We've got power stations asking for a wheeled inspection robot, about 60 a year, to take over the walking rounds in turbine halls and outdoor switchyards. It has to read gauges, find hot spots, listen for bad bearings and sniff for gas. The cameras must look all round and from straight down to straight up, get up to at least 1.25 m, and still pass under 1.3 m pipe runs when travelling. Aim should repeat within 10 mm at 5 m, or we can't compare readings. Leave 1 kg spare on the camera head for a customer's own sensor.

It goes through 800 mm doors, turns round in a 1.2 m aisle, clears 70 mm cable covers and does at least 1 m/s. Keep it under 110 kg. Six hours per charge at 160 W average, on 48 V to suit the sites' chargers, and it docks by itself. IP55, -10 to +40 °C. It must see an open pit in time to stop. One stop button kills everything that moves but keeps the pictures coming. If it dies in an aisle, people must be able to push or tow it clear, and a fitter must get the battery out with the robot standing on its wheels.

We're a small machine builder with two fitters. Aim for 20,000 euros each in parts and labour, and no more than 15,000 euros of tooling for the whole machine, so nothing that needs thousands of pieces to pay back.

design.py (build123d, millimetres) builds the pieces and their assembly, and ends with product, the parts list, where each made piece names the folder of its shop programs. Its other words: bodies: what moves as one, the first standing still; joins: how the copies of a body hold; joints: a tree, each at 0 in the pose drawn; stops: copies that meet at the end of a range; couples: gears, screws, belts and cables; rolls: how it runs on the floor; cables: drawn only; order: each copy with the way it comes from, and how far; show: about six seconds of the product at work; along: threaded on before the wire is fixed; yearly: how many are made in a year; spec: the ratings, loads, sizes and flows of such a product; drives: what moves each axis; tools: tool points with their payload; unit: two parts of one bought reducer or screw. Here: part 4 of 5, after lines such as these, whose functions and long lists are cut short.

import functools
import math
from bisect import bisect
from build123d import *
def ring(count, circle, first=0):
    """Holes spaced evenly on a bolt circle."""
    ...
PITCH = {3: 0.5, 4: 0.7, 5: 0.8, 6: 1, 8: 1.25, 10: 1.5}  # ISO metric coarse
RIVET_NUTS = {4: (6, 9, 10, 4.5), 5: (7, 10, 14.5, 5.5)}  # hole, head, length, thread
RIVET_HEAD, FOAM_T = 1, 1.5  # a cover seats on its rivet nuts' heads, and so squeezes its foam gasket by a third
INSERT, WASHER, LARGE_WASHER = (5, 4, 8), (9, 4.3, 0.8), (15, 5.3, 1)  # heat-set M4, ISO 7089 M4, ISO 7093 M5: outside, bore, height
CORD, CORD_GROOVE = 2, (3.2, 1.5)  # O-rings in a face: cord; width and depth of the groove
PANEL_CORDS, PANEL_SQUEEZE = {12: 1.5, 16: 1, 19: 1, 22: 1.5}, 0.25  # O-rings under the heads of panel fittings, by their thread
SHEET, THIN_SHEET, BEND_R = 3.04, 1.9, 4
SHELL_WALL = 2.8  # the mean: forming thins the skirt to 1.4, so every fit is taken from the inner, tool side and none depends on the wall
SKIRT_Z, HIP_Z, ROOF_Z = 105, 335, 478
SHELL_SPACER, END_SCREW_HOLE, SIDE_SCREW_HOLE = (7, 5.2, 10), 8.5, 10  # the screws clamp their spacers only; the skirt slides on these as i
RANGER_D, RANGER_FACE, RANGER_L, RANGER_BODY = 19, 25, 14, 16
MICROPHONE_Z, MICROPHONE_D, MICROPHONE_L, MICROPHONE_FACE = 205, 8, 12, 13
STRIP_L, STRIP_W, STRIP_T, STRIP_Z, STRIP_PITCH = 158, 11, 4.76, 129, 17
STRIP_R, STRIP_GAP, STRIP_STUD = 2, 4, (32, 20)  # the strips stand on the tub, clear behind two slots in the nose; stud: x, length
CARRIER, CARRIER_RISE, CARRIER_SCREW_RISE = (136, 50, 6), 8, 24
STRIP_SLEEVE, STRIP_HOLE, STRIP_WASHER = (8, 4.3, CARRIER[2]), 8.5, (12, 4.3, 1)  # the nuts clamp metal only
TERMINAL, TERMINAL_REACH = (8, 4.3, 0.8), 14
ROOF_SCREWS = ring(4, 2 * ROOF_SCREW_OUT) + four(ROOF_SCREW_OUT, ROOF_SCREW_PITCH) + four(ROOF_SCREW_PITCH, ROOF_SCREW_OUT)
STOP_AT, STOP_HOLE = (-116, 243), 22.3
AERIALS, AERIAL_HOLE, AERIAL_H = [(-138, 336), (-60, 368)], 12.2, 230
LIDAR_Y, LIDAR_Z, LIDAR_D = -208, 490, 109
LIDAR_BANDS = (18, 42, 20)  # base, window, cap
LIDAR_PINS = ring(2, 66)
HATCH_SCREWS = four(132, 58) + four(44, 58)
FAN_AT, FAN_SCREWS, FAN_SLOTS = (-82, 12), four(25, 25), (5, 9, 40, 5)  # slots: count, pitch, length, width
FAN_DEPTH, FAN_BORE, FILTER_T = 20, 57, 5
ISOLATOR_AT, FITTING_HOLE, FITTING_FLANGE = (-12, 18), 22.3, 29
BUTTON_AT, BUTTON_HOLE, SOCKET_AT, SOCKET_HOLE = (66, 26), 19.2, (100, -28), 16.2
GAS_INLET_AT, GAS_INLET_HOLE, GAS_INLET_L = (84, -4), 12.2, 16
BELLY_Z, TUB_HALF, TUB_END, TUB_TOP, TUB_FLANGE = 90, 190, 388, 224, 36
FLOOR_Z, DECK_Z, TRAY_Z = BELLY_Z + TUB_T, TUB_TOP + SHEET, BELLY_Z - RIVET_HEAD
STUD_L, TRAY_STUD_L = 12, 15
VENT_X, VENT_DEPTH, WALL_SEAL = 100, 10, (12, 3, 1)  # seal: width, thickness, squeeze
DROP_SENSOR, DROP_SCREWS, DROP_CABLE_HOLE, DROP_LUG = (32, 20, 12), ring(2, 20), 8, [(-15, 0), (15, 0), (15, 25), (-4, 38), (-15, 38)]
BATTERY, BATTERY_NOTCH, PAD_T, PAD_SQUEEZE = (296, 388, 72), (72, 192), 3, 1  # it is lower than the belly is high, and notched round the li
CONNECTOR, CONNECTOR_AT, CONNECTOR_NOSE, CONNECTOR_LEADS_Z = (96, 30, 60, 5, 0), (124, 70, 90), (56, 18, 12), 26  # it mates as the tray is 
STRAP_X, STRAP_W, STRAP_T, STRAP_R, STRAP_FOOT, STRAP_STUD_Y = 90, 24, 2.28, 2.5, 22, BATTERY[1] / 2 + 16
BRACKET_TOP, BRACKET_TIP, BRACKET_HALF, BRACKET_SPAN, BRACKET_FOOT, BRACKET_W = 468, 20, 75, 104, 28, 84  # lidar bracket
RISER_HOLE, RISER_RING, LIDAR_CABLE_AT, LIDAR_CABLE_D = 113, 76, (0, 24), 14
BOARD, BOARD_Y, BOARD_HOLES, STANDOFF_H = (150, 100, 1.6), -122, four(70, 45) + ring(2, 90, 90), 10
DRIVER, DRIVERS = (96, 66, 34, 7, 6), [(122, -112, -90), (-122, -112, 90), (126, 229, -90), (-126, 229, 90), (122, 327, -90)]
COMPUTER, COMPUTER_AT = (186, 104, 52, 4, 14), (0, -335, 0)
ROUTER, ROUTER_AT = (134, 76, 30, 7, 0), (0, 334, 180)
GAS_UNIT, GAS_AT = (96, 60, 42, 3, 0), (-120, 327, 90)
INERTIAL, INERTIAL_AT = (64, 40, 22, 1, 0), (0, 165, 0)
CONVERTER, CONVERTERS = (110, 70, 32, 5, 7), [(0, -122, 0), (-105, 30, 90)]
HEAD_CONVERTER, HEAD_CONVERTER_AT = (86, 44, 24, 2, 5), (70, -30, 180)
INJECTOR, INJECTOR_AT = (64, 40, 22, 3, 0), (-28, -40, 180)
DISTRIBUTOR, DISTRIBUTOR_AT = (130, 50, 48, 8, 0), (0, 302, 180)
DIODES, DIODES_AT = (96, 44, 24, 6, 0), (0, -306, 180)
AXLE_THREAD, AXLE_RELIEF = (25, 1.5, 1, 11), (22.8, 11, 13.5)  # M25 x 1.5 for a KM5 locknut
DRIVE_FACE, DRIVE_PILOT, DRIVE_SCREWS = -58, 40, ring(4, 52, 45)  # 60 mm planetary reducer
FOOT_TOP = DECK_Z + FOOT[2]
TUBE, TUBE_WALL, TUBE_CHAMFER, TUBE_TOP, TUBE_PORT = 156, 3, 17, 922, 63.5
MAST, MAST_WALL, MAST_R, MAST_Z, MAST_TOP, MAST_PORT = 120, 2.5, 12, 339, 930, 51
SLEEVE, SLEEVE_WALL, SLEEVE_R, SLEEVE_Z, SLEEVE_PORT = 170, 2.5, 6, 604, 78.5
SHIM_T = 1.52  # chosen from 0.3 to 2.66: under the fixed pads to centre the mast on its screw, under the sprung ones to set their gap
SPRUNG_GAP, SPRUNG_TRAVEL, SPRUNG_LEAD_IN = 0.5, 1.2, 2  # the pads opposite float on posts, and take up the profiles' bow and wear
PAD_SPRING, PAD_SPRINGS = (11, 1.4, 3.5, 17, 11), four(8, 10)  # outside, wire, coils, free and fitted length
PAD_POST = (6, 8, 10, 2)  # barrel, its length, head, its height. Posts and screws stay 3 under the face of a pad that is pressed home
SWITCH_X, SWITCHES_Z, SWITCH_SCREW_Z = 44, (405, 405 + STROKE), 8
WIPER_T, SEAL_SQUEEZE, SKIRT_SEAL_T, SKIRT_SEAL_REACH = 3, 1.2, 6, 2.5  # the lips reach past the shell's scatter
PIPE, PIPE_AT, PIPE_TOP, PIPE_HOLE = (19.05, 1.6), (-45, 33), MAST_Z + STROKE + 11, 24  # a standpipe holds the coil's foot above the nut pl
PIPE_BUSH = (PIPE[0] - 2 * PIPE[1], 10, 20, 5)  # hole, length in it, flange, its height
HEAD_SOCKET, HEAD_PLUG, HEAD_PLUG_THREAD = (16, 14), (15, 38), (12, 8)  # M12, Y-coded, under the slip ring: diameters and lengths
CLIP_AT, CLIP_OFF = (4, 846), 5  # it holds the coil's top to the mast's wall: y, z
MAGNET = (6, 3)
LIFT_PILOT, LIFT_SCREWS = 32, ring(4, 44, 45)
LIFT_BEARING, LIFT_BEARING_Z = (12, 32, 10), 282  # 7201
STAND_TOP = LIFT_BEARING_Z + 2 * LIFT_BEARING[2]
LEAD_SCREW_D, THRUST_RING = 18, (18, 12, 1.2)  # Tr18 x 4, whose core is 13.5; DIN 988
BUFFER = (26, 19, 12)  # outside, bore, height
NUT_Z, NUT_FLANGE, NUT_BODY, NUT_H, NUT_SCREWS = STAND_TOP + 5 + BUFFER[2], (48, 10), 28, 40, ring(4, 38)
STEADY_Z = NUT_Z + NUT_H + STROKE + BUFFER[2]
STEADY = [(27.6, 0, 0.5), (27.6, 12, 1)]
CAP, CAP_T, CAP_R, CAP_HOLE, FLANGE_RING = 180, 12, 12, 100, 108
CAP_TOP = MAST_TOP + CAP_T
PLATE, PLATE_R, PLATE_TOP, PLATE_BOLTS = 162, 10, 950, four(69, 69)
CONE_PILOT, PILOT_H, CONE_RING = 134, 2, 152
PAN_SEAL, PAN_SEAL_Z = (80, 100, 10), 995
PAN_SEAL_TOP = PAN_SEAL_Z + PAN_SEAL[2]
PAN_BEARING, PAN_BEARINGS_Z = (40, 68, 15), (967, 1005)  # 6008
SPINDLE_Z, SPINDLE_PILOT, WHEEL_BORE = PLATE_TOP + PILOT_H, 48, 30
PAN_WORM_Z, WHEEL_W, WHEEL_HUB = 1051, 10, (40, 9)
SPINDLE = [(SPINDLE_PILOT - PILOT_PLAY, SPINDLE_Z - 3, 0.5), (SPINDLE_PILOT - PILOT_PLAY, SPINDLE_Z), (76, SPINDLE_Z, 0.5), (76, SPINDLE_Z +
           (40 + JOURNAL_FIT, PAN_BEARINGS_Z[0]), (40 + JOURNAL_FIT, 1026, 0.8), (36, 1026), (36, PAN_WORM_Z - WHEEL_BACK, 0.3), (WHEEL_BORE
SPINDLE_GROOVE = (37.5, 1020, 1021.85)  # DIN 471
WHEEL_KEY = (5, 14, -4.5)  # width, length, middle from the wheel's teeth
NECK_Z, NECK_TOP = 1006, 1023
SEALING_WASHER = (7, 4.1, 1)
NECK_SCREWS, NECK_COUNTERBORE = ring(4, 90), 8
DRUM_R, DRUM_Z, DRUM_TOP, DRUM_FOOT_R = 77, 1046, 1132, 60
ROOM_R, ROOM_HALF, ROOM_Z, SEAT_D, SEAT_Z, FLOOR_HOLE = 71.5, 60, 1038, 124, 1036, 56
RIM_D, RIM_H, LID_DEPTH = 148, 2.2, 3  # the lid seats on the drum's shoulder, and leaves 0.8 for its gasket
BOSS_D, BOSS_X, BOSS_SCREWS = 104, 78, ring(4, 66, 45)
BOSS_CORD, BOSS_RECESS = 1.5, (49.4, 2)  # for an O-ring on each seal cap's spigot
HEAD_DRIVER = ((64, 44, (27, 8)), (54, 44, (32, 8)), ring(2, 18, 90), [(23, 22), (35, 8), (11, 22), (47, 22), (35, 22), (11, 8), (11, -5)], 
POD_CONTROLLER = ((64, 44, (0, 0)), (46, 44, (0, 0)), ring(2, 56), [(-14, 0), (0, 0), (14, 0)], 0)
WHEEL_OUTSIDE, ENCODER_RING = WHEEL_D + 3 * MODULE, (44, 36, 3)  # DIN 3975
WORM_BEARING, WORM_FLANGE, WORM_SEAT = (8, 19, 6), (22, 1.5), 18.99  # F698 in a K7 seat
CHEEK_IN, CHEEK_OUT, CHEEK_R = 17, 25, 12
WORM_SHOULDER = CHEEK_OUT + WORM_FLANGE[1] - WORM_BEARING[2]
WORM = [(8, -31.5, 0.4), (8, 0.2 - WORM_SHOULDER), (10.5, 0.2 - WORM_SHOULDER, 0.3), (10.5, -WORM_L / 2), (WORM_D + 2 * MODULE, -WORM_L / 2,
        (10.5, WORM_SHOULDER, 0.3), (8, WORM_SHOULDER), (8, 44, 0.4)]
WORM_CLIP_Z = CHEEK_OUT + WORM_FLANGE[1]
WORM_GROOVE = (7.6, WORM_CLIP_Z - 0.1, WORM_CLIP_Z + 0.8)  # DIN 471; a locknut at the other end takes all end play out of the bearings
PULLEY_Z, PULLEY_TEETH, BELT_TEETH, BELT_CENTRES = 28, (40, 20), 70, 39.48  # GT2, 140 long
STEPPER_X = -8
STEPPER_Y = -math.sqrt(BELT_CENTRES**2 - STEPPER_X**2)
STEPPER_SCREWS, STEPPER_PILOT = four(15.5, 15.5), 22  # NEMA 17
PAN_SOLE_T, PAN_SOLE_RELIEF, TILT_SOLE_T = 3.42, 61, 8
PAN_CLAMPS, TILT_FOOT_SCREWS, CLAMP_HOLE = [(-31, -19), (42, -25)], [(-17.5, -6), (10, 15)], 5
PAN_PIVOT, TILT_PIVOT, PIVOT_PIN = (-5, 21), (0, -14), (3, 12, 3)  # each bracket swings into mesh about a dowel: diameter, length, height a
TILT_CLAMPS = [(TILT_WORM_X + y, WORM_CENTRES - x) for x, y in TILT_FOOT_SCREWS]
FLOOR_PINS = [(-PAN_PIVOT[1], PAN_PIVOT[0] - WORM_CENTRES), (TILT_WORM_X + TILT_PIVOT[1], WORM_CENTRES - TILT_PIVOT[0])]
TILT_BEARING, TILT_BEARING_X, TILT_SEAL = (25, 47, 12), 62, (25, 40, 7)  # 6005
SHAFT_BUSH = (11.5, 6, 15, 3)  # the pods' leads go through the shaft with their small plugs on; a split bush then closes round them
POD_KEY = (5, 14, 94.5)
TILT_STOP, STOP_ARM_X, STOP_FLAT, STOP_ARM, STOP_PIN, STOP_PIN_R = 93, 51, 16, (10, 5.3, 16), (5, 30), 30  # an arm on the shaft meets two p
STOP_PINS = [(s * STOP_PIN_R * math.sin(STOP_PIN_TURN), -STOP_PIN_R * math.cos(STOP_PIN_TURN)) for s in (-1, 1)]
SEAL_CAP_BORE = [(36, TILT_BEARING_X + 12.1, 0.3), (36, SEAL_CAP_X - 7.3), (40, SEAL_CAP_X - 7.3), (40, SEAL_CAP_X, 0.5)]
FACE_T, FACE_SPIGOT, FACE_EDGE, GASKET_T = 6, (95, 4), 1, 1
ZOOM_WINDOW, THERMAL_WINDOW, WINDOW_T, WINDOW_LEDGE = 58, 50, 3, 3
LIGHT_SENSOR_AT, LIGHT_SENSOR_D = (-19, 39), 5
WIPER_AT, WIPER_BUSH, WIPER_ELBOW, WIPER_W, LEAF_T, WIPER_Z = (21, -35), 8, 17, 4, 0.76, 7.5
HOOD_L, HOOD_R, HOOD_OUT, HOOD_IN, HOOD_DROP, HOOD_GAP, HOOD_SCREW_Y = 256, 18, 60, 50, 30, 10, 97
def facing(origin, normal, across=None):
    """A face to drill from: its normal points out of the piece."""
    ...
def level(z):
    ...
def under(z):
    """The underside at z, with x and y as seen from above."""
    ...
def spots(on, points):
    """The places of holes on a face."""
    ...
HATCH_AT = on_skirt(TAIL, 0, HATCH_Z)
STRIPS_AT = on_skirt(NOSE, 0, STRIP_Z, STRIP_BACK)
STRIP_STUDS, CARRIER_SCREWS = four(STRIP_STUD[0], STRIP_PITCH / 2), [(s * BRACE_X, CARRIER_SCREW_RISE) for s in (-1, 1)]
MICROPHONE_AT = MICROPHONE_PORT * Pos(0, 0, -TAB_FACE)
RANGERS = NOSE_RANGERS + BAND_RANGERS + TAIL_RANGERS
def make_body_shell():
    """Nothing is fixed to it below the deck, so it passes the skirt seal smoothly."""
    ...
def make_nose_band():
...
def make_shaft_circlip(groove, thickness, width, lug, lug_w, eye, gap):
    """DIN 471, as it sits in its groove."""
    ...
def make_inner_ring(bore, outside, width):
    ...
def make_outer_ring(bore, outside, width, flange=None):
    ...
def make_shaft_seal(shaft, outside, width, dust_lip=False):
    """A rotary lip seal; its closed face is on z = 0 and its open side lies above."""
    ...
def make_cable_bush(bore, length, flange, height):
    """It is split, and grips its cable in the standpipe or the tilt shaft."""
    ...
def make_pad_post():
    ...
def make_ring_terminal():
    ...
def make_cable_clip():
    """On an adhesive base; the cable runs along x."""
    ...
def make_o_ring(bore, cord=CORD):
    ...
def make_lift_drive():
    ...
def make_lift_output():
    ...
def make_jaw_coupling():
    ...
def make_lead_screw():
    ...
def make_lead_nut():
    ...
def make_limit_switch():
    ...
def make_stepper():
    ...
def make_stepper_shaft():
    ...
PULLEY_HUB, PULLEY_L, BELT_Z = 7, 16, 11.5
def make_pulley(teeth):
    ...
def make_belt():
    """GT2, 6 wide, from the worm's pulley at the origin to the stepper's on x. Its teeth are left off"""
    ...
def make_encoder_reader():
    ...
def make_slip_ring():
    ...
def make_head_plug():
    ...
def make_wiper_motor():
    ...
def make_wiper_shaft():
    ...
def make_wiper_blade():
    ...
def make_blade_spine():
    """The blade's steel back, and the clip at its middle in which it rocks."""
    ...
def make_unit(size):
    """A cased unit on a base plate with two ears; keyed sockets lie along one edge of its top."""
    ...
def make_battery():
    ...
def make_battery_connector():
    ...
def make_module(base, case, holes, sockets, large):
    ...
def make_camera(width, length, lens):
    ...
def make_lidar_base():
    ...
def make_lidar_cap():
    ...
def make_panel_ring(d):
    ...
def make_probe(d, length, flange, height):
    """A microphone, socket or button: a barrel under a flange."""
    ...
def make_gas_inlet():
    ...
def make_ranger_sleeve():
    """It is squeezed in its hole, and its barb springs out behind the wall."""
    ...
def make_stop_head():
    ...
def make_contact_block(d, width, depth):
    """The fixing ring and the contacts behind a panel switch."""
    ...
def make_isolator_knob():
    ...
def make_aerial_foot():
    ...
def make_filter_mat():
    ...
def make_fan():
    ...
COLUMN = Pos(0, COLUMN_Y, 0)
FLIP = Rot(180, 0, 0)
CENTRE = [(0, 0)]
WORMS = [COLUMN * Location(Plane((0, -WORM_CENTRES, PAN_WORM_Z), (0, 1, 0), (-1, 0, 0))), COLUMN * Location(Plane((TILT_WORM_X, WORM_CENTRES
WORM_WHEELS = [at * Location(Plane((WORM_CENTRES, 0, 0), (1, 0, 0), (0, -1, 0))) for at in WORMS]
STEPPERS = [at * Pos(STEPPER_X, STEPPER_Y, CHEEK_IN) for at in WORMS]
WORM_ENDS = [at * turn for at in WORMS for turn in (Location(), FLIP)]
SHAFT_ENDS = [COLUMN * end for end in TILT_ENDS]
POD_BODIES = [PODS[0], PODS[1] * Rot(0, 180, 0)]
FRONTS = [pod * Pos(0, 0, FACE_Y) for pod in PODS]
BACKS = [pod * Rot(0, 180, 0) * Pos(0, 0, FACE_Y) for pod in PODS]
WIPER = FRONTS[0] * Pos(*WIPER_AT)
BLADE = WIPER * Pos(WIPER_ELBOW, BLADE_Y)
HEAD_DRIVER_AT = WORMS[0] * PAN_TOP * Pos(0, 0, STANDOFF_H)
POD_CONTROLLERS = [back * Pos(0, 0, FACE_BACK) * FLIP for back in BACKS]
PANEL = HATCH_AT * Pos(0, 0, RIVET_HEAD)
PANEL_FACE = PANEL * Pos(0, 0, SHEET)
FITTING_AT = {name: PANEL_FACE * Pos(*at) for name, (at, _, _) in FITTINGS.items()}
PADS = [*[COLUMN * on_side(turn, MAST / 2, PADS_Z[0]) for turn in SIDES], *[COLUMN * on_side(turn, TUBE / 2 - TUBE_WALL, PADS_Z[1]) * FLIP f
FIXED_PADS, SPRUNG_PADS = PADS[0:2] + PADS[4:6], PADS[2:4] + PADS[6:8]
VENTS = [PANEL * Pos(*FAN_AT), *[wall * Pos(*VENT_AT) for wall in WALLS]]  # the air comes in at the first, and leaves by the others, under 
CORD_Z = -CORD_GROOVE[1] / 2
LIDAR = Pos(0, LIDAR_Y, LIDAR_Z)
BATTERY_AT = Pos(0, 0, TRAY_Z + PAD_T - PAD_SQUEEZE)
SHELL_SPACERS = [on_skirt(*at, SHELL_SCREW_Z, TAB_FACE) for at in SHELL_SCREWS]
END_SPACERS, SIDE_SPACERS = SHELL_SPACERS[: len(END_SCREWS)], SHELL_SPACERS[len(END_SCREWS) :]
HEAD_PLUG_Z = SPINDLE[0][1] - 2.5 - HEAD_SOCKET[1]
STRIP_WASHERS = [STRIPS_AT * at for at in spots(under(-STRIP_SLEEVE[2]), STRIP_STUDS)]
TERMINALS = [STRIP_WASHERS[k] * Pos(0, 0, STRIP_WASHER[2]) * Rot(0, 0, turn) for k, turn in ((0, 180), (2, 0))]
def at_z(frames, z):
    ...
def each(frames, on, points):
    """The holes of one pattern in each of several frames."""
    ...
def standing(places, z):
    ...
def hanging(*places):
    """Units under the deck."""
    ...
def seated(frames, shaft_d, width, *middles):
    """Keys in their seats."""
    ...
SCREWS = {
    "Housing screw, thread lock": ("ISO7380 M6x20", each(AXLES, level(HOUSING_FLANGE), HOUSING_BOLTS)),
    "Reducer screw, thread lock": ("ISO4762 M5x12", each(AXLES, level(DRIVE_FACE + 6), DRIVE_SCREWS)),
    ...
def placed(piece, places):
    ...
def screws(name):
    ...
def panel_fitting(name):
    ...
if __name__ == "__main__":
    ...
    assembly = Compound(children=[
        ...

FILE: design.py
        *placed(make_stop_nut(), spots(level(TRAY_Z + STRAP_T + WASHER[2]), STRAP_STUDS)),  # Tray nut
        *placed(make_stud(STUD_L), spots(under(DECK_Z), UNIT_STUDS)),  # Deck stud
        *placed(make_stop_nut(), spots(under(TUB_TOP - 2), UNIT_STUDS)),  # Deck stud nut
        BATTERY_AT * make_battery(),  # Battery-1
        *placed(make_battery_pad(), [Pos(s * STRAP_X, 0, TRAY_Z + z) for z in (0, BATTERY[2] + PAD_T - 2 * PAD_SQUEEZE) for s in (-1, 1)]),  # Battery pad
        *placed(make_battery_strap(), [Pos(s * STRAP_X, 0, TRAY_Z) for s in (-1, 1)]),  # Battery strap
        *placed(make_battery_connector(), hanging(CONNECTOR_AT)),  # Battery connector
        *placed(make_unit(CONVERTER), hanging(CONVERTERS[0])),  # Converter 24 V
        *placed(make_unit(CONVERTER), hanging(CONVERTERS[1])),  # Converter 12 V
        *placed(make_unit(HEAD_CONVERTER), hanging(HEAD_CONVERTER_AT)),  # Head converter
        *placed(make_unit(INJECTOR), hanging(INJECTOR_AT)),  # Power injector
        *placed(make_unit(DISTRIBUTOR), hanging(DISTRIBUTOR_AT)),  # Main contactor
        *placed(make_unit(DIODES), hanging(DIODES_AT)),  # Charging diode module
        *placed(make_unit(DRIVER), standing(DRIVERS, DECK_Z)),  # Servo driver
        *placed(make_unit(COMPUTER), standing([COMPUTER_AT], DECK_Z)),  # Computer
        *placed(make_unit(ROUTER), standing([ROUTER_AT], DECK_Z)),  # Network router
        *placed(make_unit(GAS_UNIT), standing([GAS_AT], DECK_Z)),  # Gas detector
        *placed(make_unit(INERTIAL), standing([INERTIAL_AT], DECK_Z)),  # Inertial unit
        *placed(make_standoff(), spots(level(DECK_Z), BOARD_SCREWS)),  # Standoff
        Pos(0, BOARD_Y, DECK_Z + STANDOFF_H) * make_controller_board(),  # Controller board-1
        *placed(make_lidar_bracket(), standing([(0, LIDAR_Y, 0), (0, LIDAR_Y, 180)], DECK_Z)),  # Lidar bracket
        Pos(0, LIDAR_Y, BRACKET_TOP) * make_lidar_riser(),  # Lidar riser-1
        *placed(make_pin(4, 12), each([LIDAR], level(-7), LIDAR_PINS)),  # Lidar dowel
        LIDAR * Pos(0, 0, CORD_Z) * make_o_ring(RISER_RING),  # Riser O-ring-1
        LIDAR * make_lidar_base(),  # Lidar base-1
        LIDAR * Pos(0, 0, LIDAR_BANDS[0]) * make_pin(LIDAR_D - 1, LIDAR_BANDS[1]),  # Lidar window-1
        LIDAR * Pos(0, 0, sum(LIDAR_BANDS[:2])) * make_lidar_cap(),  # Lidar cap-1
        COLUMN * make_column_foot(),  # Column foot-1
        COLUMN * Pos(0, 0, DECK_Z) * make_lift_drive(),  # Lift motor-1
        COLUMN * Pos(0, 0, DECK_Z) * make_lift_output(),  # Lift motor shaft-1
        COLUMN * Pos(0, 0, FOOT_TOP + 1) * make_jaw_coupling(),  # Jaw coupling-1
        COLUMN * make_screw_stand(),  # Screw stand-1
        *placed(make_outer_ring(*LIFT_BEARING), [COLUMN * Pos(0, 0, LIFT_BEARING_Z + k * LIFT_BEARING[2]) for k in (0, 1)]),  # Lift bearing outer ring
        *placed(make_inner_ring(*LIFT_BEARING), [COLUMN * Pos(0, 0, LIFT_BEARING_Z + k * LIFT_BEARING[2]) for k in (0, 1)]),  # Lift bearing inner ring
        COLUMN * Pos(0, 0, LIFT_BEARING_Z) * make_locknut(12, 22, 4),  # Lift locknut-1
        COLUMN * make_bearing_cover(),  # Bearing cover-1
        COLUMN * make_lead_screw(),  # Lead screw-1
        COLUMN * Pos(0, 0, STAND_TOP) * make_ring(*THRUST_RING),  # Thrust ring-1
        COLUMN * Pos(0, 0, NUT_Z) * make_lead_nut(),  # Lead nut-1
        *placed(make_ring(*BUFFER), [COLUMN * Pos(0, 0, z - BUFFER[2]) for z in (NUT_Z, STEADY_Z)]),  # Rubber buffer
        COLUMN * Pos(0, 0, STEADY_Z) * make_screw_steady(),  # Screw steady-1
        COLUMN * Pos(0, 0, STEADY_Z + STEADY[1][1]) * make_ring(15, 5.3, 1),  # Steady washer-1
        COLUMN * make_nut_plate(),  # Nut plate-1
        COLUMN * Pos(0, 0, MAST_Z) * make_screw_guard(),  # Screw guard-1
        COLUMN * make_mast(),  # Mast-1
        COLUMN * Pos(*PIPE_AT, DECK_Z) * make_standpipe(),  # Standpipe-1
        *placed(make_cable_bush(*PIPE_BUSH), [COLUMN * Pos(*PIPE_AT, DECK_Z) * FLIP, COLUMN * Pos(*PIPE_AT, PIPE_TOP)]),  # Standpipe grommet
        *placed(make_pad_shim(), PADS),  # Pad shim
        *placed(make_guide_pad(), at_z(FIXED_PADS, SHIM_T)),  # Guide pad
        *placed(make_sprung_pad(), at_z(SPRUNG_PADS, SHIM_T + SPRUNG_GAP)),  # Sprung pad
        *placed(make_pad_spring(), each(SPRUNG_PADS, level(SHIM_T), PAD_SPRINGS)),  # Pad spring
        *placed(make_pad_post(), each(SPRUNG_PADS, level(SHIM_T), PAD_SCREWS)),  # Pad post
        COLUMN * on_side(SIDES[0], MAST / 2 - MAGNET[1], SWITCHES_Z[0]) * Pos(SWITCH_X, 0) * make_pin(*MAGNET),  # Magnet-1
        COLUMN * Location(facing((MAST_WALL - MAST / 2, *CLIP_AT), (1, 0, 0))) * make_cable_clip(),  # Cable clip-1
        COLUMN * make_column_tube(),  # Column tube-1
        *placed(make_limit_switch(), [COLUMN * on_side(SIDES[0], TUBE / 2 - TUBE_WALL, z) * Pos(SWITCH_X, 0) for z in SWITCHES_Z]),  # Limit switch
        COLUMN * make_mast_cap(),  # Mast cap-1
        COLUMN * make_sleeve(),  # Sleeve-1
        COLUMN * Pos(0, 0, SLEEVE_Z - WIPER_T) * make_sleeve_wiper(),  # Sleeve wiper-1
        COLUMN * make_shroud(),  # Shroud-1
        Location() * make_body_shell(),  # Body shell-1
        Location() * make_nose_band(),  # Nose band-1
        COLUMN * Pos(0, 0, COLLAR_Z) * make_column_collar(),  # Column collar-1
        COLUMN * Pos(0, 0, COLLAR_Z) * make_column_seal(),  # Column seal-1
        *placed(make_insert(), each([COLUMN], level(ROOF_Z - SHELL_WALL), ROOF_SCREWS)),  # Collar insert
        *placed(make_ring(*WASHER), each([COLUMN], level(ROOF_Z), ROOF_SCREWS)),  # Roof washer
        *placed(make_ring(*SHELL_SPACER), SHELL_SPACERS),  # Shell spacer
        *placed(make_ring(*LARGE_WASHER), at_z(SIDE_SPACERS, SHELL_SPACER[2])),  # Flank washer
        Pos(0, LIDAR_Y, ROOF_Z - SHELL_WALL - WIPER_T) * make_riser_seal(),  # Riser seal-1
        *placed(make_ranger_sleeve(), RANGERS),  # Ranger sleeve
        *placed(make_pin(RANGER_BODY, RANGER_L + 1.6), at_z(RANGERS, -RANGER_L)),  # Ultrasonic sensor
        MICROPHONE_AT * make_probe(MICROPHONE_D, MICROPHONE_L, MICROPHONE_FACE, 2),  # Microphone-1
        *placed(make_charging_strip(), [STRIPS_AT * Pos(0, s * STRIP_PITCH / 2) for s in (1, -1)]),  # Charging strip
        STRIPS_AT * Pos(0, 0, -CARRIER[2]) * make_strip_carrier(),  # Strip carrier-1
        *placed(make_ring(*WASHER), each([STRIPS_AT], level(0), CARRIER_SCREWS)),  # Carrier washer
        *placed(make_stud(STRIP_STUD[1]), each([STRIPS_AT], under(STRIP_T), STRIP_STUDS)),  # Strip stud
        *placed(make_ring(*STRIP_SLEEVE), each([STRIPS_AT], under(0), STRIP_STUDS)),  # Strip sleeve
        *placed(make_ring(*STRIP_WASHER), STRIP_WASHERS),  # Strip washer
        *placed(make_ring_terminal(), TERMINALS),  # Ring terminal
        *placed(make_stop_nut(), [at * Pos(0, 0, STRIP_WASHER[2] + lug) for at, lug in zip(STRIP_WASHERS, (TERMINAL[2], 0) * 2)]),  # Strip nut
        Pos(*STOP_AT, ROOF_Z) * make_probe(22, 15, 29.5, 11),  # Emergency stop body-1
        Pos(*STOP_AT, ROOF_Z + 11) * make_stop_head(),  # Emergency stop button-1
        Pos(*STOP_AT, ROOF_Z - SHELL_WALL) * make_contact_block(22, 32, 44),  # Emergency stop contacts-1
        *placed(make_aerial_foot(), spots(level(ROOF_Z), AERIALS)),  # Aerial foot
        *placed(make_pin(3, AERIAL_H - 60), spots(level(ROOF_Z + 60), AERIALS)),  # Aerial whip
        *placed(make_nut(12, 15, 2.5), spots(under(ROOF_Z - SHELL_WALL), AERIALS)),  # Aerial nut
        *placed(make_rivet_nut(4), each([HATCH_AT], level(0), HATCH_SCREWS)),  # Rivet nut
        PANEL * Pos(0, 0, -FOAM_T) * make_panel_gasket(),  # Panel gasket-1
        PANEL * make_rear_panel(),  # Rear panel-1
        VENTS[0] * make_fan(),  # Fan-1
        VENTS[0] * Pos(0, 0, SHEET) * make_inlet_cowl(),  # Inlet cowl-1
        *placed(make_filter_mat(), VENTS),  # Filter mat
        PANEL_FACE * Pos(*ISOLATOR_AT) * make_isolator_knob(),  # Isolator knob-1
        PANEL * Pos(*ISOLATOR_AT) * make_contact_block(22, 48, 52),  # Isolator switch-1
        PANEL_FACE * Pos(*BUTTON_AT) * make_probe(19, 26, 22, 2),  # Reset button-1
        PANEL * Pos(*BUTTON_AT) * FLIP * make_nut(19, 22, 2.5),  # Button nut-1
        PANEL_FACE * Pos(*SOCKET_AT) * make_probe(16, 12, 19, 12),  # Service socket-1
        PANEL * Pos(*SOCKET_AT) * FLIP * make_nut(16, 19, 2.8),  # Socket nut-1
        panel_fitting("Main fuse holder"),  # Main fuse holder-1
        panel_fitting("Charging fuse holder"),  # Charging fuse holder-1
        panel_fitting("Charging socket"),  # Charging socket-1
        panel_fitting("Brake release switch"),  # Brake release switch-1
        panel_fitting("Sounder"),  # Sounder-1
        *placed(make_nut(22, 26, 4), each(FITTING_AT.values(), under(-SHEET), CENTRE)),  # Fitting nut
        PANEL_FACE * Pos(*GAS_INLET_AT) * make_gas_inlet(),  # Gas inlet-1
        PANEL * Pos(*GAS_INLET_AT) * FLIP * make_nut(12, 15, 2.5),  # Gas inlet nut-1
        PANEL_FACE * Pos(*GAS_INLET_AT) * make_panel_ring(12),  # Gas inlet O-ring-1
        *placed(make_panel_ring(22), [Pos(*STOP_AT, ROOF_Z), PANEL_FACE * Pos(*ISOLATOR_AT), *FITTING_AT.values()]),  # Switch O-ring
        *placed(make_panel_ring(12), spots(level(ROOF_Z), AERIALS)),  # Aerial O-ring
        PANEL_FACE * Pos(*BUTTON_AT) * make_panel_ring(19),  # Button O-ring-1
        PANEL_FACE * Pos(*SOCKET_AT) * make_panel_ring(16),  # Socket O-ring-1
        COLUMN * make_head_plate(),  # Head plate-1
        *placed(make_o_ring(FLANGE_RING), [COLUMN * Pos(0, 0, z + CORD_Z) for z in (CAP_TOP, NECK_TOP)]),  # Flange O-ring
        COLUMN * Pos(0, 0, PLATE_TOP + CORD_Z) * make_o_ring(CONE_RING),  # Cone O-ring-1
        COLUMN * make_pan_cone(),  # Pan cone-1
        COLUMN * Pos(0, 0, PAN_SEAL_TOP) * FLIP * make_shaft_seal(*PAN_SEAL, dust_lip=True),  # Pan seal-1
        COLUMN * Rot(0, 0, 90) * make_pan_spindle(),  # Pan spindle-1
        COLUMN * Rot(0, 0, 90) * Pos(0, 0, SPINDLE[0][1]) * make_slip_ring(),  # Slip ring-1
        COLUMN * Pos(0, 0, HEAD_PLUG_Z) * make_head_plug(),  # Head plug-1
        *placed(make_outer_ring(*PAN_BEARING), [COLUMN * Pos(0, 0, z) for z in PAN_BEARINGS_Z]),  # Pan bearing outer ring
        *placed(make_inner_ring(*PAN_BEARING), [COLUMN * Pos(0, 0, z) for z in PAN_BEARINGS_Z]),  # Pan bearing inner ring

        COLUMN * Pos(0, 0, PAN_BEARINGS_Z[0] + PAN_BEARING[2]) * make_pan_spacer(),  # Pan spacer-1
        COLUMN * Pos(0, 0, PAN_BEARINGS_Z[0] + PAN_BEARING[2]) * make_pan_inner_spacer(),  # Pan inner spacer-1
        COLUMN * Pos(0, 0, SPINDLE_GROOVE[1]) * make_shaft_circlip(SPINDLE_GROOVE[0], 1.75, 4.4, 6, 5, 2.5, 5.6),  # Spindle circlip-1
        COLUMN * make_neck(),  # Neck-1
        COLUMN * make_head_housing(),  # Head housing-1
        *placed(make_ring(*SEALING_WASHER), each([COLUMN], under(NECK_Z + NECK_COUNTERBORE), NECK_SCREWS)),  # Sealing washer
        *placed(make_pin(*PIVOT_PIN[:2]), each([COLUMN], under(SEAT_Z + PIVOT_PIN[2]), FLOOR_PINS)),  # Bracket dowel
        *placed(make_pin(*STOP_PIN), each(SHAFT_ENDS[:1], under(BOSS_X - 0.2), STOP_PINS)),  # Tilt stop pin
        SHAFT_ENDS[0] * STOP_SEAT * make_ring(*STOP_ARM),  # Tilt stop arm-1
        COLUMN * Pos(0, 0, DRUM_TOP + (RIM_H + LID_DEPTH - GASKET_T) / 2) * make_lid_gasket(),  # Lid gasket-1
        COLUMN * make_head_lid(),  # Head lid-1
        *placed(make_standoff(), each([HEAD_DRIVER_AT], level(-STANDOFF_H), HEAD_DRIVER[2])),  # Standoff
        HEAD_DRIVER_AT * make_module(*HEAD_DRIVER),  # Head driver-1
        WORMS[0] * make_pan_bracket(),  # Pan bracket-1
        WORMS[1] * make_tilt_bracket(),  # Tilt bracket-1
        COLUMN * Pos(0, 0, SEAT_Z) * make_pan_sole(),  # Pan sole-1
        *placed(make_ring(*WASHER), each([COLUMN], level(SEAT_Z + PAN_SOLE_T), PAN_CLAMPS) + each([COLUMN], level(SEAT_Z + TILT_SOLE_T), TILT_CLAMPS)),  # Bracket washer
        *placed(make_worm(), WORMS),  # Worm
        *placed(make_outer_ring(*WORM_BEARING, WORM_FLANGE), at_z(WORM_ENDS, WORM_SHOULDER)),  # Worm bearing outer ring
        *placed(make_inner_ring(*WORM_BEARING), at_z(WORM_ENDS, WORM_SHOULDER)),  # Worm bearing inner ring
        *placed(make_shaft_circlip(WORM_GROOVE[0], 0.8, 1.5, 3.2, 2.4, 1.2, 1.8), at_z(WORMS, WORM_CLIP_Z)),  # Worm circlip
        *placed(make_locknut(8, 16, 4), at_z(WORMS, -WORM_CLIP_Z)),  # Worm locknut
        *placed(make_pulley(PULLEY_TEETH[0]), at_z(WORMS, PULLEY_Z)),  # Worm pulley
        *placed(make_pulley(PULLEY_TEETH[1]), at_z(STEPPERS, PULLEY_Z - CHEEK_IN)),  # Stepper pulley
        *placed(make_belt(), [at * Pos(0, 0, PULLEY_Z + BELT_Z) * Rot(0, 0, math.degrees(math.atan2(STEPPER_Y, STEPPER_X))) for at in WORMS]),  # Timing belt
        *placed(make_stepper(), STEPPERS),  # Stepper motor
        *placed(make_stepper_shaft(), STEPPERS),  # Stepper shaft
        *placed(make_worm_wheel(), WORM_WHEELS),  # Worm wheel
        *placed(make_key(*WHEEL_KEY[:2]), seated(WORM_WHEELS, WHEEL_BORE, 5, WHEEL_KEY[2])),  # Worm wheel key
        *placed(make_ring(*ENCODER_RING), at_z(WORM_WHEELS, WHEEL_W / 2)),  # Encoder ring
        *placed(make_encoder_reader(), WORMS),  # Encoder reader
        SHAFT_ENDS[0] * make_tilt_shaft(),  # Tilt shaft-1
        SHAFT_ENDS[0] * SHAFT_CABLE_HOLE * make_cable_bush(*SHAFT_BUSH),  # Shaft grommet-1
        *placed(make_outer_ring(*TILT_BEARING), at_z(SHAFT_ENDS, TILT_BEARING_X)),  # Tilt bearing outer ring
        *placed(make_inner_ring(*TILT_BEARING), at_z(SHAFT_ENDS, TILT_BEARING_X)),  # Tilt bearing inner ring
        *placed(make_seal_cap(), SHAFT_ENDS),  # Seal cap
        *placed(make_o_ring(TILT_BEARING[1], BOSS_CORD), at_z(SHAFT_ENDS, BOSS_X - BOSS_RECESS[1] / 2)),  # Cap O-ring
        *placed(make_shaft_seal(*TILT_SEAL), each(SHAFT_ENDS, under(SEAL_CAP_BORE[2][1] + TILT_SEAL[2]), CENTRE)),  # Tilt seal
        *placed(make_key(*POD_KEY[:2]), seated(SHAFT_ENDS[::-1], 25, 5, POD_KEY[2])),  # Pod key
        *placed(make_pod_hub(), SHAFT_ENDS[::-1]),  # Pod hub
        *placed(make_pod_body(), POD_BODIES),  # Pod body
        FRONTS[0] * make_zoom_face(),  # Zoom pod face-1
        FRONTS[1] * make_thermal_face(),  # Thermal pod face-1
        *placed(make_pod_back(), BACKS),  # Pod back
        *placed(make_module(*POD_CONTROLLER), POD_CONTROLLERS),  # Pod controller
        *placed(make_pod_gasket(), at_z(FRONTS + BACKS, -FACE_T - 0.9)),  # Pod gasket
        FRONTS[0] * Pos(0, 0, -WINDOW_T) * make_pin(ZOOM_WINDOW - 0.2, WINDOW_T),  # Zoom window-1
        FRONTS[1] * Pos(0, 0, -WINDOW_T) * make_pin(THERMAL_WINDOW - 0.2, WINDOW_T),  # Thermal window-1
        FRONTS[1] * Pos(*LIGHT_SENSOR_AT, -10) * make_pin(LIGHT_SENSOR_D - 0.1, 10),  # Light sensor-1
        *placed(make_camera_sled(), FRONTS),  # Camera sled
        FRONTS[0] * make_camera(50, 78, 46),  # Zoom camera-1
        FRONTS[1] * make_camera(44, 60, 38),  # Thermal camera-1
        *placed(make_ring(8, 4.3, HOOD_GAP), each(POD_BODIES, POD_TOP, HOOD_SCREWS)),  # Hood spacer
        *placed(make_sun_hood(), POD_BODIES),  # Sun hood
        WIPER * make_wiper_motor(),  # Wiper motor-1
        WIPER * make_wiper_shaft(),  # Wiper motor shaft-1
        WIPER * make_nut(WIPER_BUSH, 10, 2.5),  # Wiper nut-1
        WIPER * make_wiper_arm(),  # Wiper arm-1
        WIPER * Pos(0, 0, WIPER_Z + LEAF_T) * make_ring(7, 3.2, 0.5),  # Wiper washer-1
        BLADE * make_wiper_blade(),  # Wiper blade-1
        BLADE * make_blade_spine(),  # Wiper spine-1
        *screws("Housing screw, thread lock"),  # Housing screw, thread lock
        *screws("Reducer screw, thread lock"),  # Reducer screw, thread lock
        *screws("Coupling screw, thread lock"),  # Coupling screw, thread lock
        *screws("Axle screw, thread lock"),  # Axle screw, thread lock
        *screws("Wheel screw, thread lock"),  # Wheel screw, thread lock
        *screws("Tray screw, nylon patch"),  # Tray screw, nylon patch
        *screws("Tray hanger screw, nylon patch"),  # Tray hanger screw, nylon patch
        *screws("Drop sensor screw, nylon patch"),  # Drop sensor screw, nylon patch
        *screws("Deck screw"),  # Deck screw
        *screws("Unit screw, nylon patch"),  # Unit screw, nylon patch
        *screws("Board screw, thread lock"),  # Board screw, thread lock
        *screws("Bracket screw, thread lock"),  # Bracket screw, thread lock
        *screws("Riser screw, thread lock"),  # Riser screw, thread lock
        *screws("Lidar screw"),  # Lidar screw
        *screws("Foot screw"),  # Foot screw
        *screws("Lift drive screw"),  # Lift drive screw
        *screws("Stand screw"),  # Stand screw
        *screws("Cover screw"),  # Cover screw
        *screws("Nut screw, thread lock"),  # Nut screw, thread lock
        *screws("Steady screw, thread lock"),  # Steady screw, thread lock
        *screws("Nut plate screw, thread lock"),  # Nut plate screw, thread lock
        *screws("Lower pad screw"),  # Lower pad screw
        *screws("Upper pad screw"),  # Upper pad screw
        *screws("Switch screw"),  # Switch screw
        *screws("Tube screw"),  # Tube screw
        *screws("Mast screw"),  # Mast screw
        *screws("Sleeve screw"),  # Sleeve screw
        *screws("Shroud screw, nylon patch"),  # Shroud screw, nylon patch
        *screws("Shell screw, nylon patch"),  # Shell screw, nylon patch
        *screws("Flank screw, nylon patch"),  # Flank screw, nylon patch
        *screws("Roof screw, nylon patch"),  # Roof screw, nylon patch
        *screws("Carrier screw, nylon patch"),  # Carrier screw, nylon patch
        *screws("Panel screw, nylon patch"),  # Panel screw, nylon patch
        *screws("Filter screw, nylon patch"),  # Filter screw, nylon patch
        *screws("Cowl screw, nylon patch"),  # Cowl screw, nylon patch
        *screws("Head screw"),  # Head screw
        *screws("Cone screw, thread lock"),  # Cone screw, thread lock
        *screws("Cone plug screw, nylon patch"),  # Cone plug screw, nylon patch
        *screws("Spindle screw, thread lock"),  # Spindle screw, thread lock
        *screws("Slip ring screw"),  # Slip ring screw
        *screws("Neck screw, thread lock"),  # Neck screw, thread lock
        *screws("Sole screw, thread lock"),  # Sole screw, thread lock
        *screws("Pan bracket screw, nylon patch"),  # Pan bracket screw, nylon patch
        *screws("Tilt bracket screw, nylon patch"),  # Tilt bracket screw, nylon patch
        *screws("Worm wheel screw, thread lock"),  # Worm wheel screw, thread lock
        *screws("Stepper screw, thread lock"),  # Stepper screw, thread lock
        *screws("Worm pulley screw, thread lock"),  # Worm pulley screw, thread lock
        *screws("Stepper pulley screw, thread lock"),  # Stepper pulley screw, thread lock
        *screws("Reader screw"),  # Reader screw
        *screws("Seal cap screw"),  # Seal cap screw
        *screws("Lid screw"),  # Lid screw
        *screws("Head driver screw, thread lock"),  # Head driver screw, thread lock
        *screws("Pod controller screw, thread lock"),  # Pod controller screw, thread lock
        *screws("Tilt stop screw, thread lock"),  # Tilt stop screw, thread lock
        *screws("Pod hub screw, thread lock"),  # Pod hub screw, thread lock
        *screws("Pod cross screw, thread lock"),  # Pod cross screw, thread lock
        *screws("Pod screw"),  # Pod screw
        *screws("Sled screw, thread lock"),  # Sled screw, thread lock
        *screws("Camera screw, thread lock"),  # Camera screw, thread lock
        *screws("Hood screw, thread lock"),  # Hood screw, thread lock
        *screws("Wiper screw, thread lock"),  # Wiper screw, thread lock
    ])


# ======== The product
def copies(piece, *numbers):
    """The names of copies: all of a screw's, or those with the numbers given."""
    numbers = numbers or range(1, len(SCREWS[piece][1]) + 1 if piece in SCREWS else 2)
    return [f"{piece}-{k}" for k in numbers]


def share(piece, count, k):
    """The k-th set of so many copies of a piece, from 0."""
    return copies(piece, *range(k * count + 1, (k + 1) * count + 1))


def firsts(*pieces):
    return [name for piece in pieces for name in copies(piece)]


def own(k, *pieces):
    """The one copy of each piece that belongs to the k-th unit."""
    return [f"{piece}-{k + 1}" for piece in pieces]


def made(name, material, finish, **more):
    return {name: {"folder": name.lower().replace(" ", "_"), "material": material, "finish": finish, **more}}


def bought(name, what, material=None, finish=None, grams=None, **more):
    facts = {"material": material, "finish": finish, "grams": grams, **more}
    return {name: {"bought": what, **{word: fact for word, fact in facts.items() if fact}}}


def thread(d, start, end, pitch=None, male=False):
    return {"male": male, "d": d, "pitch": pitch or PITCH[d], "from": list(start), "to": list(end)}


def threads(d, points, start, end, pitch=None, male=False):
    return [thread(d, (*p, start), (*p, end), pitch, male) for p in points]


def point(frame, *p):
    return [round(v, 3) + 0 for v in (frame * Pos(*(p or (0, 0, 0)))).position]


def way(frame, *d):
    return [round(v, 5) + 0 for v in (frame * Pos(*d)).position - frame.position]


AL, AL_SHEET, PROFILE = "aluminium 6061-T6", "aluminium 5052-H32", "aluminium 6063-T6"
FOAM = "foam"  # closed-cell EPDM
SILVER, WHITE, BLACK, BARE = "#bfc2c7 paint", "#f2f2f4 paint", "black paint", "aluminium"
WHEEL_DRIVE = "brushless servo motor 48 V 200 W 3000 rpm with 2500-line encoder and 0.3 N m brake, on a right-angle planetary reducer 40:1"
LIFT_DRIVE = "brushless servo motor 48 V 60 W 3000 rpm with encoder and 0.3 N m brake, on a planetary reducer 10:1"
LEAD_SCREW = "lead screw Tr18x4 with machined ends and bronze flange nut"
STEPPER = "hybrid stepper motor NEMA 17, 34 long, 24 V 1.3 A, 0.26 N m, with plug"
WHEEL = "wheel with pneumatic tyre 12x5.00-5 on a 5 inch steel rim"
LIDAR_UNIT = "16-line lidar scanner, 24 V 9 W, Ethernet"
RANGER = "ultrasonic range sensor 12 V, sealed, with a rubber sleeve for a 19 mm hole"
STOP = "low mushroom emergency stop switch for a 22 mm hole, latching, two NC contacts"
AERIAL = "whip aerial 2.4 GHz on a sprung bulkhead foot"
ISOLATOR = "battery isolator switch 63 A 60 V, 22 mm panel hole"
WIPER_MOTOR = "wiper gear motor 12 V 1 W with potentiometer, 0.3 N m"
ENCODER = "absolute magnetic encoder ring 44 x 36 with reader, 17 bit"
WORM_SET = "matched worm gear set, module 1, 50:1, centres 33, 10 N m in grease: hardened and ground worm, throated bronze wheel, with machined ends and hub"
WIPER_BLADE = "wiper blade 53 long, steel-backed, with a rocking clip at its middle"
LARGE_WASHER_M5 = "large washer ISO7093 M5, 15 x 1"
FITTING_THREAD = threads(22, CENTRE, -0.5, -12, 1, True)

PIECES = {
    **made("Tub", AL_SHEET, BLACK), **made("End wall", AL_SHEET, BLACK), **made("Strip brace", AL_SHEET, BLACK), **made("Tow eye", AL_SHEET, BLACK),
    **made("Deck", AL_SHEET, BARE), **made("Battery strap", AL_SHEET, BARE),
    **made("Battery pad", FOAM, "black foam"), **made("Lidar bracket", AL_SHEET, BARE), **made("Lidar riser", AL, BARE), **made("Controller board", "FR4", "green plastic"),
    **made("Axle housing", AL, "black anodised aluminium"), **made("Axle", "alloy steel 42CrMo4", "blackened steel", threads=[thread(25, (0, 0, AXLE_THREAD[2]), (0, 0, AXLE_THREAD[3]), AXLE_THREAD[1], True)]),
    **made("Bearing spacer", "steel C45", "steel"), **made("Wheel hub", AL, "black anodised aluminium"), **made("Reducer bell", AL, BARE), **made("Coupling", "steel C45", "blackened steel"),
    **made("Column foot", AL, BARE), **made("Column tube", PROFILE, SILVER), **made("Mast", PROFILE, BARE), **made("Sleeve", PROFILE, SILVER), **made("Sleeve wiper", "rubber EPDM", "grey rubber"),
    **made("Pad shim", AL_SHEET, BARE), **made("Guide pad", "acetal (POM)", "white plastic"), **made("Screw stand", AL, BARE), **made("Bearing cover", AL, BARE), **made("Nut plate", AL, BARE), **made("Screw guard", AL, BARE),
    **made("Screw steady", "PA6", "white plastic"), **made("Mast cap", AL, BARE), **made("Shroud", "ASA", SILVER),
    **made("Body shell", "ABS", SILVER), **made("Nose band", "ABS", "#e0201c paint"), **made("Skirt seal", FOAM, "black foam"), **made("Column seal", FOAM, "grey foam"), **made("Riser seal", FOAM, "grey foam"),
    **made("Charging strip", "copper", "nickel"), **made("Strip carrier", "acetal (POM)", "black plastic"), **made("Rear panel", AL_SHEET, SILVER), **made("Panel gasket", FOAM, "black foam"),
    **made("Head plate", AL, WHITE), **made("Pan cone", AL, WHITE), **made("Pan spindle", "aluminium 7075-T6", BARE), **made("Neck", AL, WHITE), **made("Pan spacer", AL, BARE),
    **made("Head housing", "aluminium A356", WHITE), **made("Head lid", AL, WHITE), **made("Pan bracket", AL, BARE), **made("Tilt bracket", AL, BARE),
    **made("Pan inner spacer", AL, BARE), **made("Tilt shaft", "stainless steel 303", "stainless steel"), **made("Seal cap", AL, WHITE), **made("Pod hub", AL, BARE),
    **made("Pod body", PROFILE, WHITE), **made("Zoom pod face", AL, WHITE), **made("Thermal pod face", AL, WHITE), **made("Pod back", AL, WHITE), **made("Pod gasket", "silicone", "white rubber"),
    **made("Camera sled", AL_SHEET, BARE), **made("Sun hood", AL_SHEET, WHITE), **made("Wiper arm", "stainless spring steel 301", "stainless steel"),
    **made("Sprung pad", "acetal (POM)", "white plastic"), **made("Pad spring", "spring steel", "zinc steel"), **made("Standpipe", AL, BARE), **made("Column collar", "ASA", SILVER), **made("Inlet cowl", "ASA", SILVER),
    **made("Power tray", AL_SHEET, BLACK), **made("Tray gasket", FOAM, "black foam"), **made("Wall seal", FOAM, "black foam"), **made("Lid gasket", "silicone", "white rubber"),
    **made("Sensor lug", AL_SHEET, BLACK), **made("Pan sole", "stainless steel 304", "stainless steel"),
    **{name: {"bought": standard, "finish": "stainless steel"} for name, (standard, _) in SCREWS.items()},
    **bought("Tray screw, nylon patch", "hex flange bolt M5 x 20, A2-70, DIN 6921", "stainless steel 304", "stainless steel", 5.4, threads=threads(5, CENTRE, -1.6, -20, male=True)),
    **bought("Shell screw, nylon patch", "flanged button head screw M5 x 16, A2-70, ISO 7380-2", "stainless steel 304", "stainless steel", 3.6, threads=threads(5, CENTRE, -1.6, -16, male=True)),
    **bought("Shell spacer", "stainless round spacer M5 x 10, plain, outside 7", "stainless steel 304", "stainless steel", 1.4), **bought("Collar insert", "INSERT M4x8"), **bought("Brace nut", "CLINCH M4"),
    **bought("Flank washer", LARGE_WASHER_M5, "stainless steel 304", "stainless steel", 1.2), **bought("Hanger washer", LARGE_WASHER_M5, "stainless steel 304", "stainless steel", 1.2),
    **{f"{name} washer": {"bought": "ISO7089 M4", "finish": "stainless steel"} for name in ("Roof", "Carrier", "Strap", "Bracket")},
    **bought("Tub nut", "CLINCH M6"), **bought("Tab nut", "CLINCH M5"), **bought("Bracket nut", "CLINCH M5"), **bought("Unit nut", "CLINCH M4"), **bought("Lidar dowel", "ISO2338 4x12"), **bought("Magnet", "MAGNET 6x3"),
    **bought("Strip stud", f"STUD M4x{STRIP_STUD[1]}"), **bought("Strip nut", "ISO10511 M4"), **bought("Tray stud", f"STUD M4x{TRAY_STUD_L}"), **bought("Tray nut", "ISO10511 M4"), **bought("Wiper washer", "ISO7089 M3"),
    **bought("Deck stud", f"STUD M4x{STUD_L}"), **bought("Deck stud nut", "ISO10511 M4"), **bought("Bracket dowel", "ISO2338 3x12"), **bought("Tilt stop pin", "ISO2338 5x30"),
    **bought("Strip sleeve", "tinned brass spacer 8 x 4.3 x 6", "brass", "tin", 2), **bought("Strip washer", "large washer ISO7093 M4, 12 x 1, tinned brass", "brass", "tin", 0.8),
    **bought("Ring terminal", "crimp ring terminal M4 for 2.5 mm2, tinned", "copper", "tin", 1), **bought("Sealing washer", "bonded sealing washer M4, 7 x 4.1 x 1, stainless with an NBR lip", "stainless steel 304", "stainless steel", 0.2),
    **bought("Tilt stop arm", "steel round spacer M5 x 16, plain, outside 10", "steel", "zinc steel", 7), **bought("Thrust ring", "support ring DIN 988 12 x 18 x 1.2, hardened", "hardened steel", "steel", 1.3),
    **bought("Pad post", "slotted sleeve nut M4, barrel 6 x 8, head 10", "stainless steel 303", "stainless steel", 2, threads=threads(4, CENTRE, 0, PAD_POST[1] + PAD_POST[3])),
    **bought("Worm", WORM_SET, "hardened steel", "steel", 59, threads=threads(8, CENTRE, WORM[0][1], 1.5 - WORM_CLIP_Z, 0.75, True)),
    **bought("Worm wheel", WORM_SET, "phosphor bronze", "bronze", 165, threads=[thread(4, (0, WHEEL_BORE / 2, WHEEL_SCREW_Z), (0, WHEEL_HUB[0] / 2, WHEEL_SCREW_Z))]),
    **bought("Worm locknut", "bearing locknut M8x0.75, with locking insert", "steel", "blackened steel", 4, threads=threads(8, CENTRE, -4, 0, 0.75)),
    **bought("Riser O-ring", f"ORING {RISER_RING}x{CORD}"), **bought("Flange O-ring", f"ORING {FLANGE_RING}x{CORD}"), **bought("Cone O-ring", f"ORING {CONE_RING}x{CORD}"), **bought("Cap O-ring", f"ORING {TILT_BEARING[1]}x{BOSS_CORD}"),
    **{f"{name} O-ring": {"bought": f"ORING {d}x{PANEL_CORDS[d]}"} for name, d in (("Switch", 22), ("Aerial", 12), ("Gas inlet", 12), ("Button", 19), ("Socket", 16))},
    **bought("Axle bearing outer ring", "ball bearing 6205-2RS C3", "steel", "steel", 88), **bought("Axle bearing inner ring", "ball bearing 6205-2RS C3", "steel", "steel", 41),
    **bought("Tilt bearing outer ring", "BEARING 6005"), **bought("Tilt bearing inner ring", "BEARING 6005"),
    **bought("Lift bearing outer ring", "angular contact ball bearing 7201", "steel", "steel", 26), **bought("Lift bearing inner ring", "angular contact ball bearing 7201", "steel", "steel", 11),
    **bought("Pan bearing outer ring", "ball bearing 6008-2RS C3", "steel", "steel", 130), **bought("Pan bearing inner ring", "ball bearing 6008-2RS C3", "steel", "steel", 60),
    **bought("Worm bearing outer ring", "flanged ball bearing F698", "steel", "steel", 6), **bought("Worm bearing inner ring", "flanged ball bearing F698", "steel", "steel", 2),
    **bought("Housing circlip", "bore circlip DIN 472 52 x 2, groove 55 x 2.15", "spring steel", "blackened steel", 8.8, flexible=True),
    **bought("Spindle circlip", "shaft circlip DIN 471 40 x 1.75, groove 37.5 x 1.85", "spring steel", "blackened steel", 6, flexible=True),
    **bought("Worm circlip", "shaft circlip DIN 471 8 x 0.8, groove 7.6 x 0.9", "spring steel", "blackened steel", 0.2, flexible=True),
    **bought("Axle seal", "rotary shaft seal 30 x 47 x 7, type A, nbr", "rubber", "black rubber", 15), **bought("Tilt seal", "rotary shaft seal 25 x 40 x 7, type A, nbr", "rubber", "black rubber", 12),
    **bought("Pan seal", "rotary shaft seal 80 x 100 x 10, type AS with dust lip, nbr", "rubber", "black rubber", 50),
    **bought("Axle locknut", "bearing locknut KM5, M25x1.5, with locking insert", "steel", "blackened steel", 28, threads=threads(25, CENTRE, -7, 0, 1.5)),
    **bought("Lift locknut", "bearing locknut KM1, M12x1, with locking insert", "steel", "blackened steel", 7, threads=threads(12, CENTRE, -4, 0, 1)),
    **bought("Coupling key", "parallel key DIN6885 A 5 x 5 x 20, steel C45", "steel C45", "steel", 4), **bought("Hub key", "parallel key DIN6885 A 8 x 7 x 25, steel C45", "steel C45", "steel", 10),
    **bought("Worm wheel key", "parallel key DIN6885 A 5 x 5 x 14, steel C45", "steel C45", "steel", 2.5), **bought("Pod key", "parallel key DIN6885 A 5 x 5 x 14, steel C45", "steel C45", "steel", 2.5),
    **bought("Axle washer", "heavy washer DIN 6340 M10, 28 x 4, hardened", "hardened steel", "zinc steel", 17), **bought("Steady washer", LARGE_WASHER_M5, "stainless steel 304", "stainless steel", 1.2),
    **bought("Rim", WHEEL, "steel", "#26262a paint", 1150), **bought("Tyre", WHEEL, "rubber", "#4a4644 rubber", 1850),
    **bought("Wheel reducer", WHEEL_DRIVE, "steel", BARE, 1600, threads=threads(5, DRIVE_SCREWS, 0, -10)), **bought("Wheel servo motor", WHEEL_DRIVE, "steel", BLACK, 1500),
    **bought("Wheel reducer shaft", WHEEL_DRIVE, "steel", "steel", 90),
    **bought("Lift motor", LIFT_DRIVE, "steel", BLACK, 1200, threads=threads(4, LIFT_SCREWS, 0, -10)), **bought("Lift motor shaft", LIFT_DRIVE, "steel", "steel", 40),
    **bought("Jaw coupling", "clamp-type jaw coupling 25 x 32, bores 10 and 10, 6 N m", "aluminium", BARE, 35),
    **bought("Lead screw", LEAD_SCREW, "steel C45", "steel", 650, threads=[*threads(12, CENTRE, 275, LIFT_BEARING_Z, 1, True), *threads(5, CENTRE, STEADY_Z + 11.8, STEADY_Z - 2)]),
    **bought("Lead nut", LEAD_SCREW, "bronze", "bronze", 230), **bought("Rubber buffer", "rubber buffer ring 26 x 19 x 12", "rubber", "black rubber", 4),
    **bought("Limit switch", "magnetic limit switch, Hall effect, 12 V", "PA6", "black plastic", 6, threads=threads(3, ring(2, 2 * SWITCH_SCREW_Z, 90), 0, -6)),
    **bought("Column grommet", "split rubber grommet with strain relief, hole 20, panel 3, for one cable", "rubber", "black rubber", 2.6, flexible=True),
    **bought("Tail grommet", "rubber membrane grommet, hole 20, panel 3, pierced for four cables and a hose", "rubber", "black rubber", 3, flexible=True),
    **bought("Motor window trim", "rubber grommet strip for 3 mm sheet, cut to 490", "rubber", "black rubber", 7, flexible=True),
    **bought("Cable window trim", "rubber grommet strip for 3 mm sheet, cut to 199", "rubber", "black rubber", 3, flexible=True),
    **bought("Cable clip", "self-adhesive cable clip 19 x 19 for 5.5 mm", "PA6", "black plastic", 1.5),
    **bought("Standpipe grommet", "split rubber strain relief plug for a 16 bore and a 5.5 cable", "rubber", "black rubber", 3.5, flexible=True),
    **bought("Shaft grommet", "split rubber strain relief plug for an 11.5 hole, bore 5.5", "rubber", "black rubber", 1, flexible=True),
    **bought("Drain grommet", "rubber drain grommet with a one-way slit, hole 20, panel 3", "rubber", "black rubber", 3, flexible=True),
    **bought("Sealing grommet", "rubber membrane grommet, hole 20, panel 3, pierced for eight cables", "rubber", "black rubber", 2.6, flexible=True),
    **bought("Outlet filter frame", "outlet filter frame 60 x 10, with threaded inserts", "PBT", "black plastic", 14, threads=threads(4, FAN_SCREWS, 0, -VENT_DEPTH)),
    **bought("Battery", "lithium iron phosphate battery 48 V 25 Ah in a flat case, with a 100 W heating film fed by the charging contacts, a protection board that blocks charging below 0 C, thermistor, CAN charge gauge and a blind-mate socket", "cells in a steel case", "#2b4f9e plastic", 12100),
    **bought("Converter 24 V", "DC-DC converter 48 V to 24 V 150 W", "aluminium", BARE, 330), **bought("Converter 12 V", "DC-DC converter 48 V to 12 V 100 W", "aluminium", BARE, 300),
    **bought("Battery connector", "floating blind-mate battery connector, 75 A, with charging and CAN contacts", "PBT", "black plastic", 120),
    **bought("Head converter", "DC-DC converter 48 V to 24 V 50 W", "aluminium", BARE, 130), **bought("Power injector", "passive Ethernet power injector, 24 V 2 A on the spare pairs", "ABS", "black plastic", 35),
    **bought("Main contactor", "two-pole DC contactor 48 V 50 A with precharge, mirror contact and fused outlets, coil 12 V 0.3 A", "PA6", "black plastic", 340),
    **bought("Charging diode module", "ideal diode module 60 V 20 A, two inputs, self-powered, with an isolated input-live signal", "aluminium", BLACK, 90),
    **bought("Main fuse holder", "sealed panel fuse holder with screw cap and 40 A 58 V fuse", "PA6", "black plastic", 40, threads=FITTING_THREAD),
    **bought("Charging fuse holder", "sealed panel fuse holder with screw cap and 15 A 58 V fuse", "PA6", "black plastic", 40, threads=FITTING_THREAD),
    **bought("Charging socket", "sealed two-pole panel socket 60 V 15 A with cap", "PA6", "black plastic", 22, threads=FITTING_THREAD),
    **bought("Brake release switch", "sealed key switch 22 mm, 24 V 5 A, one NO and one NC contact", "PA6", "black plastic", 35, threads=FITTING_THREAD),
    **bought("Sounder", "sealed panel sounder 22 mm, 12 V 20 mA", "PA6", "black plastic", 15, threads=FITTING_THREAD),
    **bought("Fitting nut", "hex lock nut M22x1, 26 across flats, 4 high", "PA6", "black plastic", 1, threads=threads(22, CENTRE, 0, 4, 1)),
    **bought("Gas inlet", "bulkhead sampling inlet M12x1 with a water-repellent filter, for 4 mm hose", "PA6", "black plastic", 5, threads=threads(12, CENTRE, 0, -10, 1, True)),
    **bought("Gas inlet nut", "hex lock nut M12x1, 15 across flats, 2.5 high", "brass", "nickel", 2, threads=threads(12, CENTRE, 0, 2.5, 1)),
    **bought("Drop sensor", "infrared time-of-flight drop sensor 12 V, sealed, range 1 m, taught window, NPN output", "PBT", "black plastic", 14, threads=threads(3, DROP_SCREWS, 0, -7)),
    **bought("Pod controller", "camera pod controller 12 V: video encoder, reversing wiper bridge on its own supply, potentiometer and daylight inputs", "FR4", "green plastic", 35),
    **bought("Servo driver", "servo driver 48 V 10 A, 20 A peak, CAN, with brake output and an I/O socket for 12 V limit switches and a 24 V brake release", "aluminium", BLACK, 260),
    **bought("Computer", "fanless industrial computer 24 V 35 W", "aluminium", "dark grey paint", 1300),
    **bought("Network router", "Ethernet switch and wireless router 24 V 6 W, with powered ports", "aluminium", "#2b4f9e paint", 320), **bought("Gas detector", "four-gas detector with pump and two hose ports, 12 V 2 W, RS-485", "ABS", "grey plastic", 240),
    **bought("Inertial unit", "inertial measurement unit 12 V 0.5 W, CAN", "aluminium", "#c0281e paint", 60),
    **bought("Standoff", "hexagon standoff M3 x 10, male and female", "brass", "brass", 2, threads=[*threads(3, CENTRE, 0, -6, male=True), *threads(3, CENTRE, STANDOFF_H, STANDOFF_H - 7)]),
    **bought("Lidar base", LIDAR_UNIT, "aluminium", "#c8cacd paint", 340, threads=threads(6, CENTRE, 0, 12)), **bought("Lidar window", LIDAR_UNIT, "PC", "#10202f plastic", 380),
    **bought("Lidar cap", LIDAR_UNIT, "aluminium", "#c8cacd paint", 150),
    **bought("Ultrasonic sensor", RANGER, "PBT", "black plastic", 10), **bought("Ranger sleeve", RANGER, "rubber", "black rubber", 2),
    **bought("Microphone", "sealed microphone 8 mm with preamplifier", "brass", "chrome", 5),
    **bought("Emergency stop body", STOP, "PA6", "chrome", 14, threads=threads(22, CENTRE, -0.5, -15, 1.5, True)), **bought("Emergency stop button", STOP, "PA6", "#b01812 plastic", 12),
    **bought("Emergency stop contacts", STOP, "PA6", "grey plastic", 32, threads=threads(22, CENTRE, 0, -8, 1.5)),
    **bought("Aerial foot", AERIAL, "brass", "chrome", 70, threads=threads(12, CENTRE, 0, -12, 1, True)), **bought("Aerial whip", AERIAL, "stainless steel", "dark grey paint", 9),
    **bought("Aerial nut", "hex lock nut M12x1, 15 across flats, 2.5 high", "brass", "nickel", 2, threads=threads(12, CENTRE, 0, 2.5, 1)),
    **bought("Rivet nut", "blind rivet nut M4, flat head, sheet 0.5-3, aluminium", "aluminium", BARE, 0.5, threads=threads(4, CENTRE, RIVET_NUTS[4][3] - RIVET_NUTS[4][2], -RIVET_NUTS[4][2])),
    **bought("Belly nut", "blind rivet nut M5, flat head, sheet 3-5.5, steel", "zinc steel", "zinc steel", 2.2, threads=threads(5, CENTRE, RIVET_NUTS[5][3] - RIVET_NUTS[5][2], -RIVET_NUTS[5][2])),
    **bought("Fan", "filter fan 60 x 20, 12 V 1.5 W, with threaded inserts", "PBT", "black plastic", 45, threads=threads(4, FAN_SCREWS, 0, -FAN_DEPTH)),
    **bought("Filter mat", "water-repellent filter mat 57 x 5, class G4", "polyester felt", "grey felt", 1),
    **bought("Isolator knob", ISOLATOR, "PA6", "#c0281e plastic", 25, threads=threads(22, CENTRE, -0.5, -14, 1.5, True)), **bought("Isolator switch", ISOLATOR, "PA6", "black plastic", 130, threads=threads(22, CENTRE, 0, -8, 1.5)),
    **bought("Reset button", "panel push button 19 mm, momentary, sealed", "stainless steel", "stainless steel", 18, threads=threads(19, CENTRE, 0, -14, 1, True)),
    **bought("Button nut", "hex lock nut M19x1, 22 across flats, 2.5 high", "brass", "nickel", 3, threads=threads(19, CENTRE, 0, 2.5, 1)),
    **bought("Service socket", "M12 Ethernet panel socket with cap", "brass", "nickel", 16, threads=threads(16, CENTRE, 0, -12, 1.5, True)),
    **bought("Socket nut", "hex lock nut M16x1.5, 19 across flats, 2.8 high", "brass", "nickel", 3, threads=threads(16, CENTRE, 0, 2.8, 1.5)),
    **bought("Slip ring", "capsule slip ring 22 mm, 12 ways, 2 A and Ethernet, with an M12 Y-coded socket", "PC", "black plastic", 45, threads=threads(12, CENTRE, -2.5 - HEAD_SOCKET[1], -6.5, 1)),
    **bought("Head plug", "M12 Y-coded cable plug, 8 poles, moulded on the coiled cable", "TPU", "black plastic", 18, threads=threads(12, CENTRE, 0, HEAD_PLUG_THREAD[1], 1, True)),
    **bought("Head driver", "two-axis stepper driver with separate 24 V motor and logic supplies, encoder inputs, Ethernet hub and 12 V outlets from each supply", "FR4", "green plastic", 45),
    **bought("Stepper motor", STEPPER, "steel", BLACK, 216, threads=threads(3, STEPPER_SCREWS, 0, -4.5)), **bought("Stepper shaft", STEPPER, "stainless steel 303", "steel", 8),
    **bought("Worm pulley", "timing pulley GT2, 40 teeth, 6 mm belt, bore 8", "aluminium", BARE, 15, threads=[thread(4, (4, 0, PULLEY_HUB / 2), (9, 0, PULLEY_HUB / 2))]),
    **bought("Stepper pulley", "timing pulley GT2, 20 teeth, 6 mm belt, bore 5", "aluminium", BARE, 6, threads=[thread(3, (2.5, 0, PULLEY_HUB / 2), (8, 0, PULLEY_HUB / 2))]),
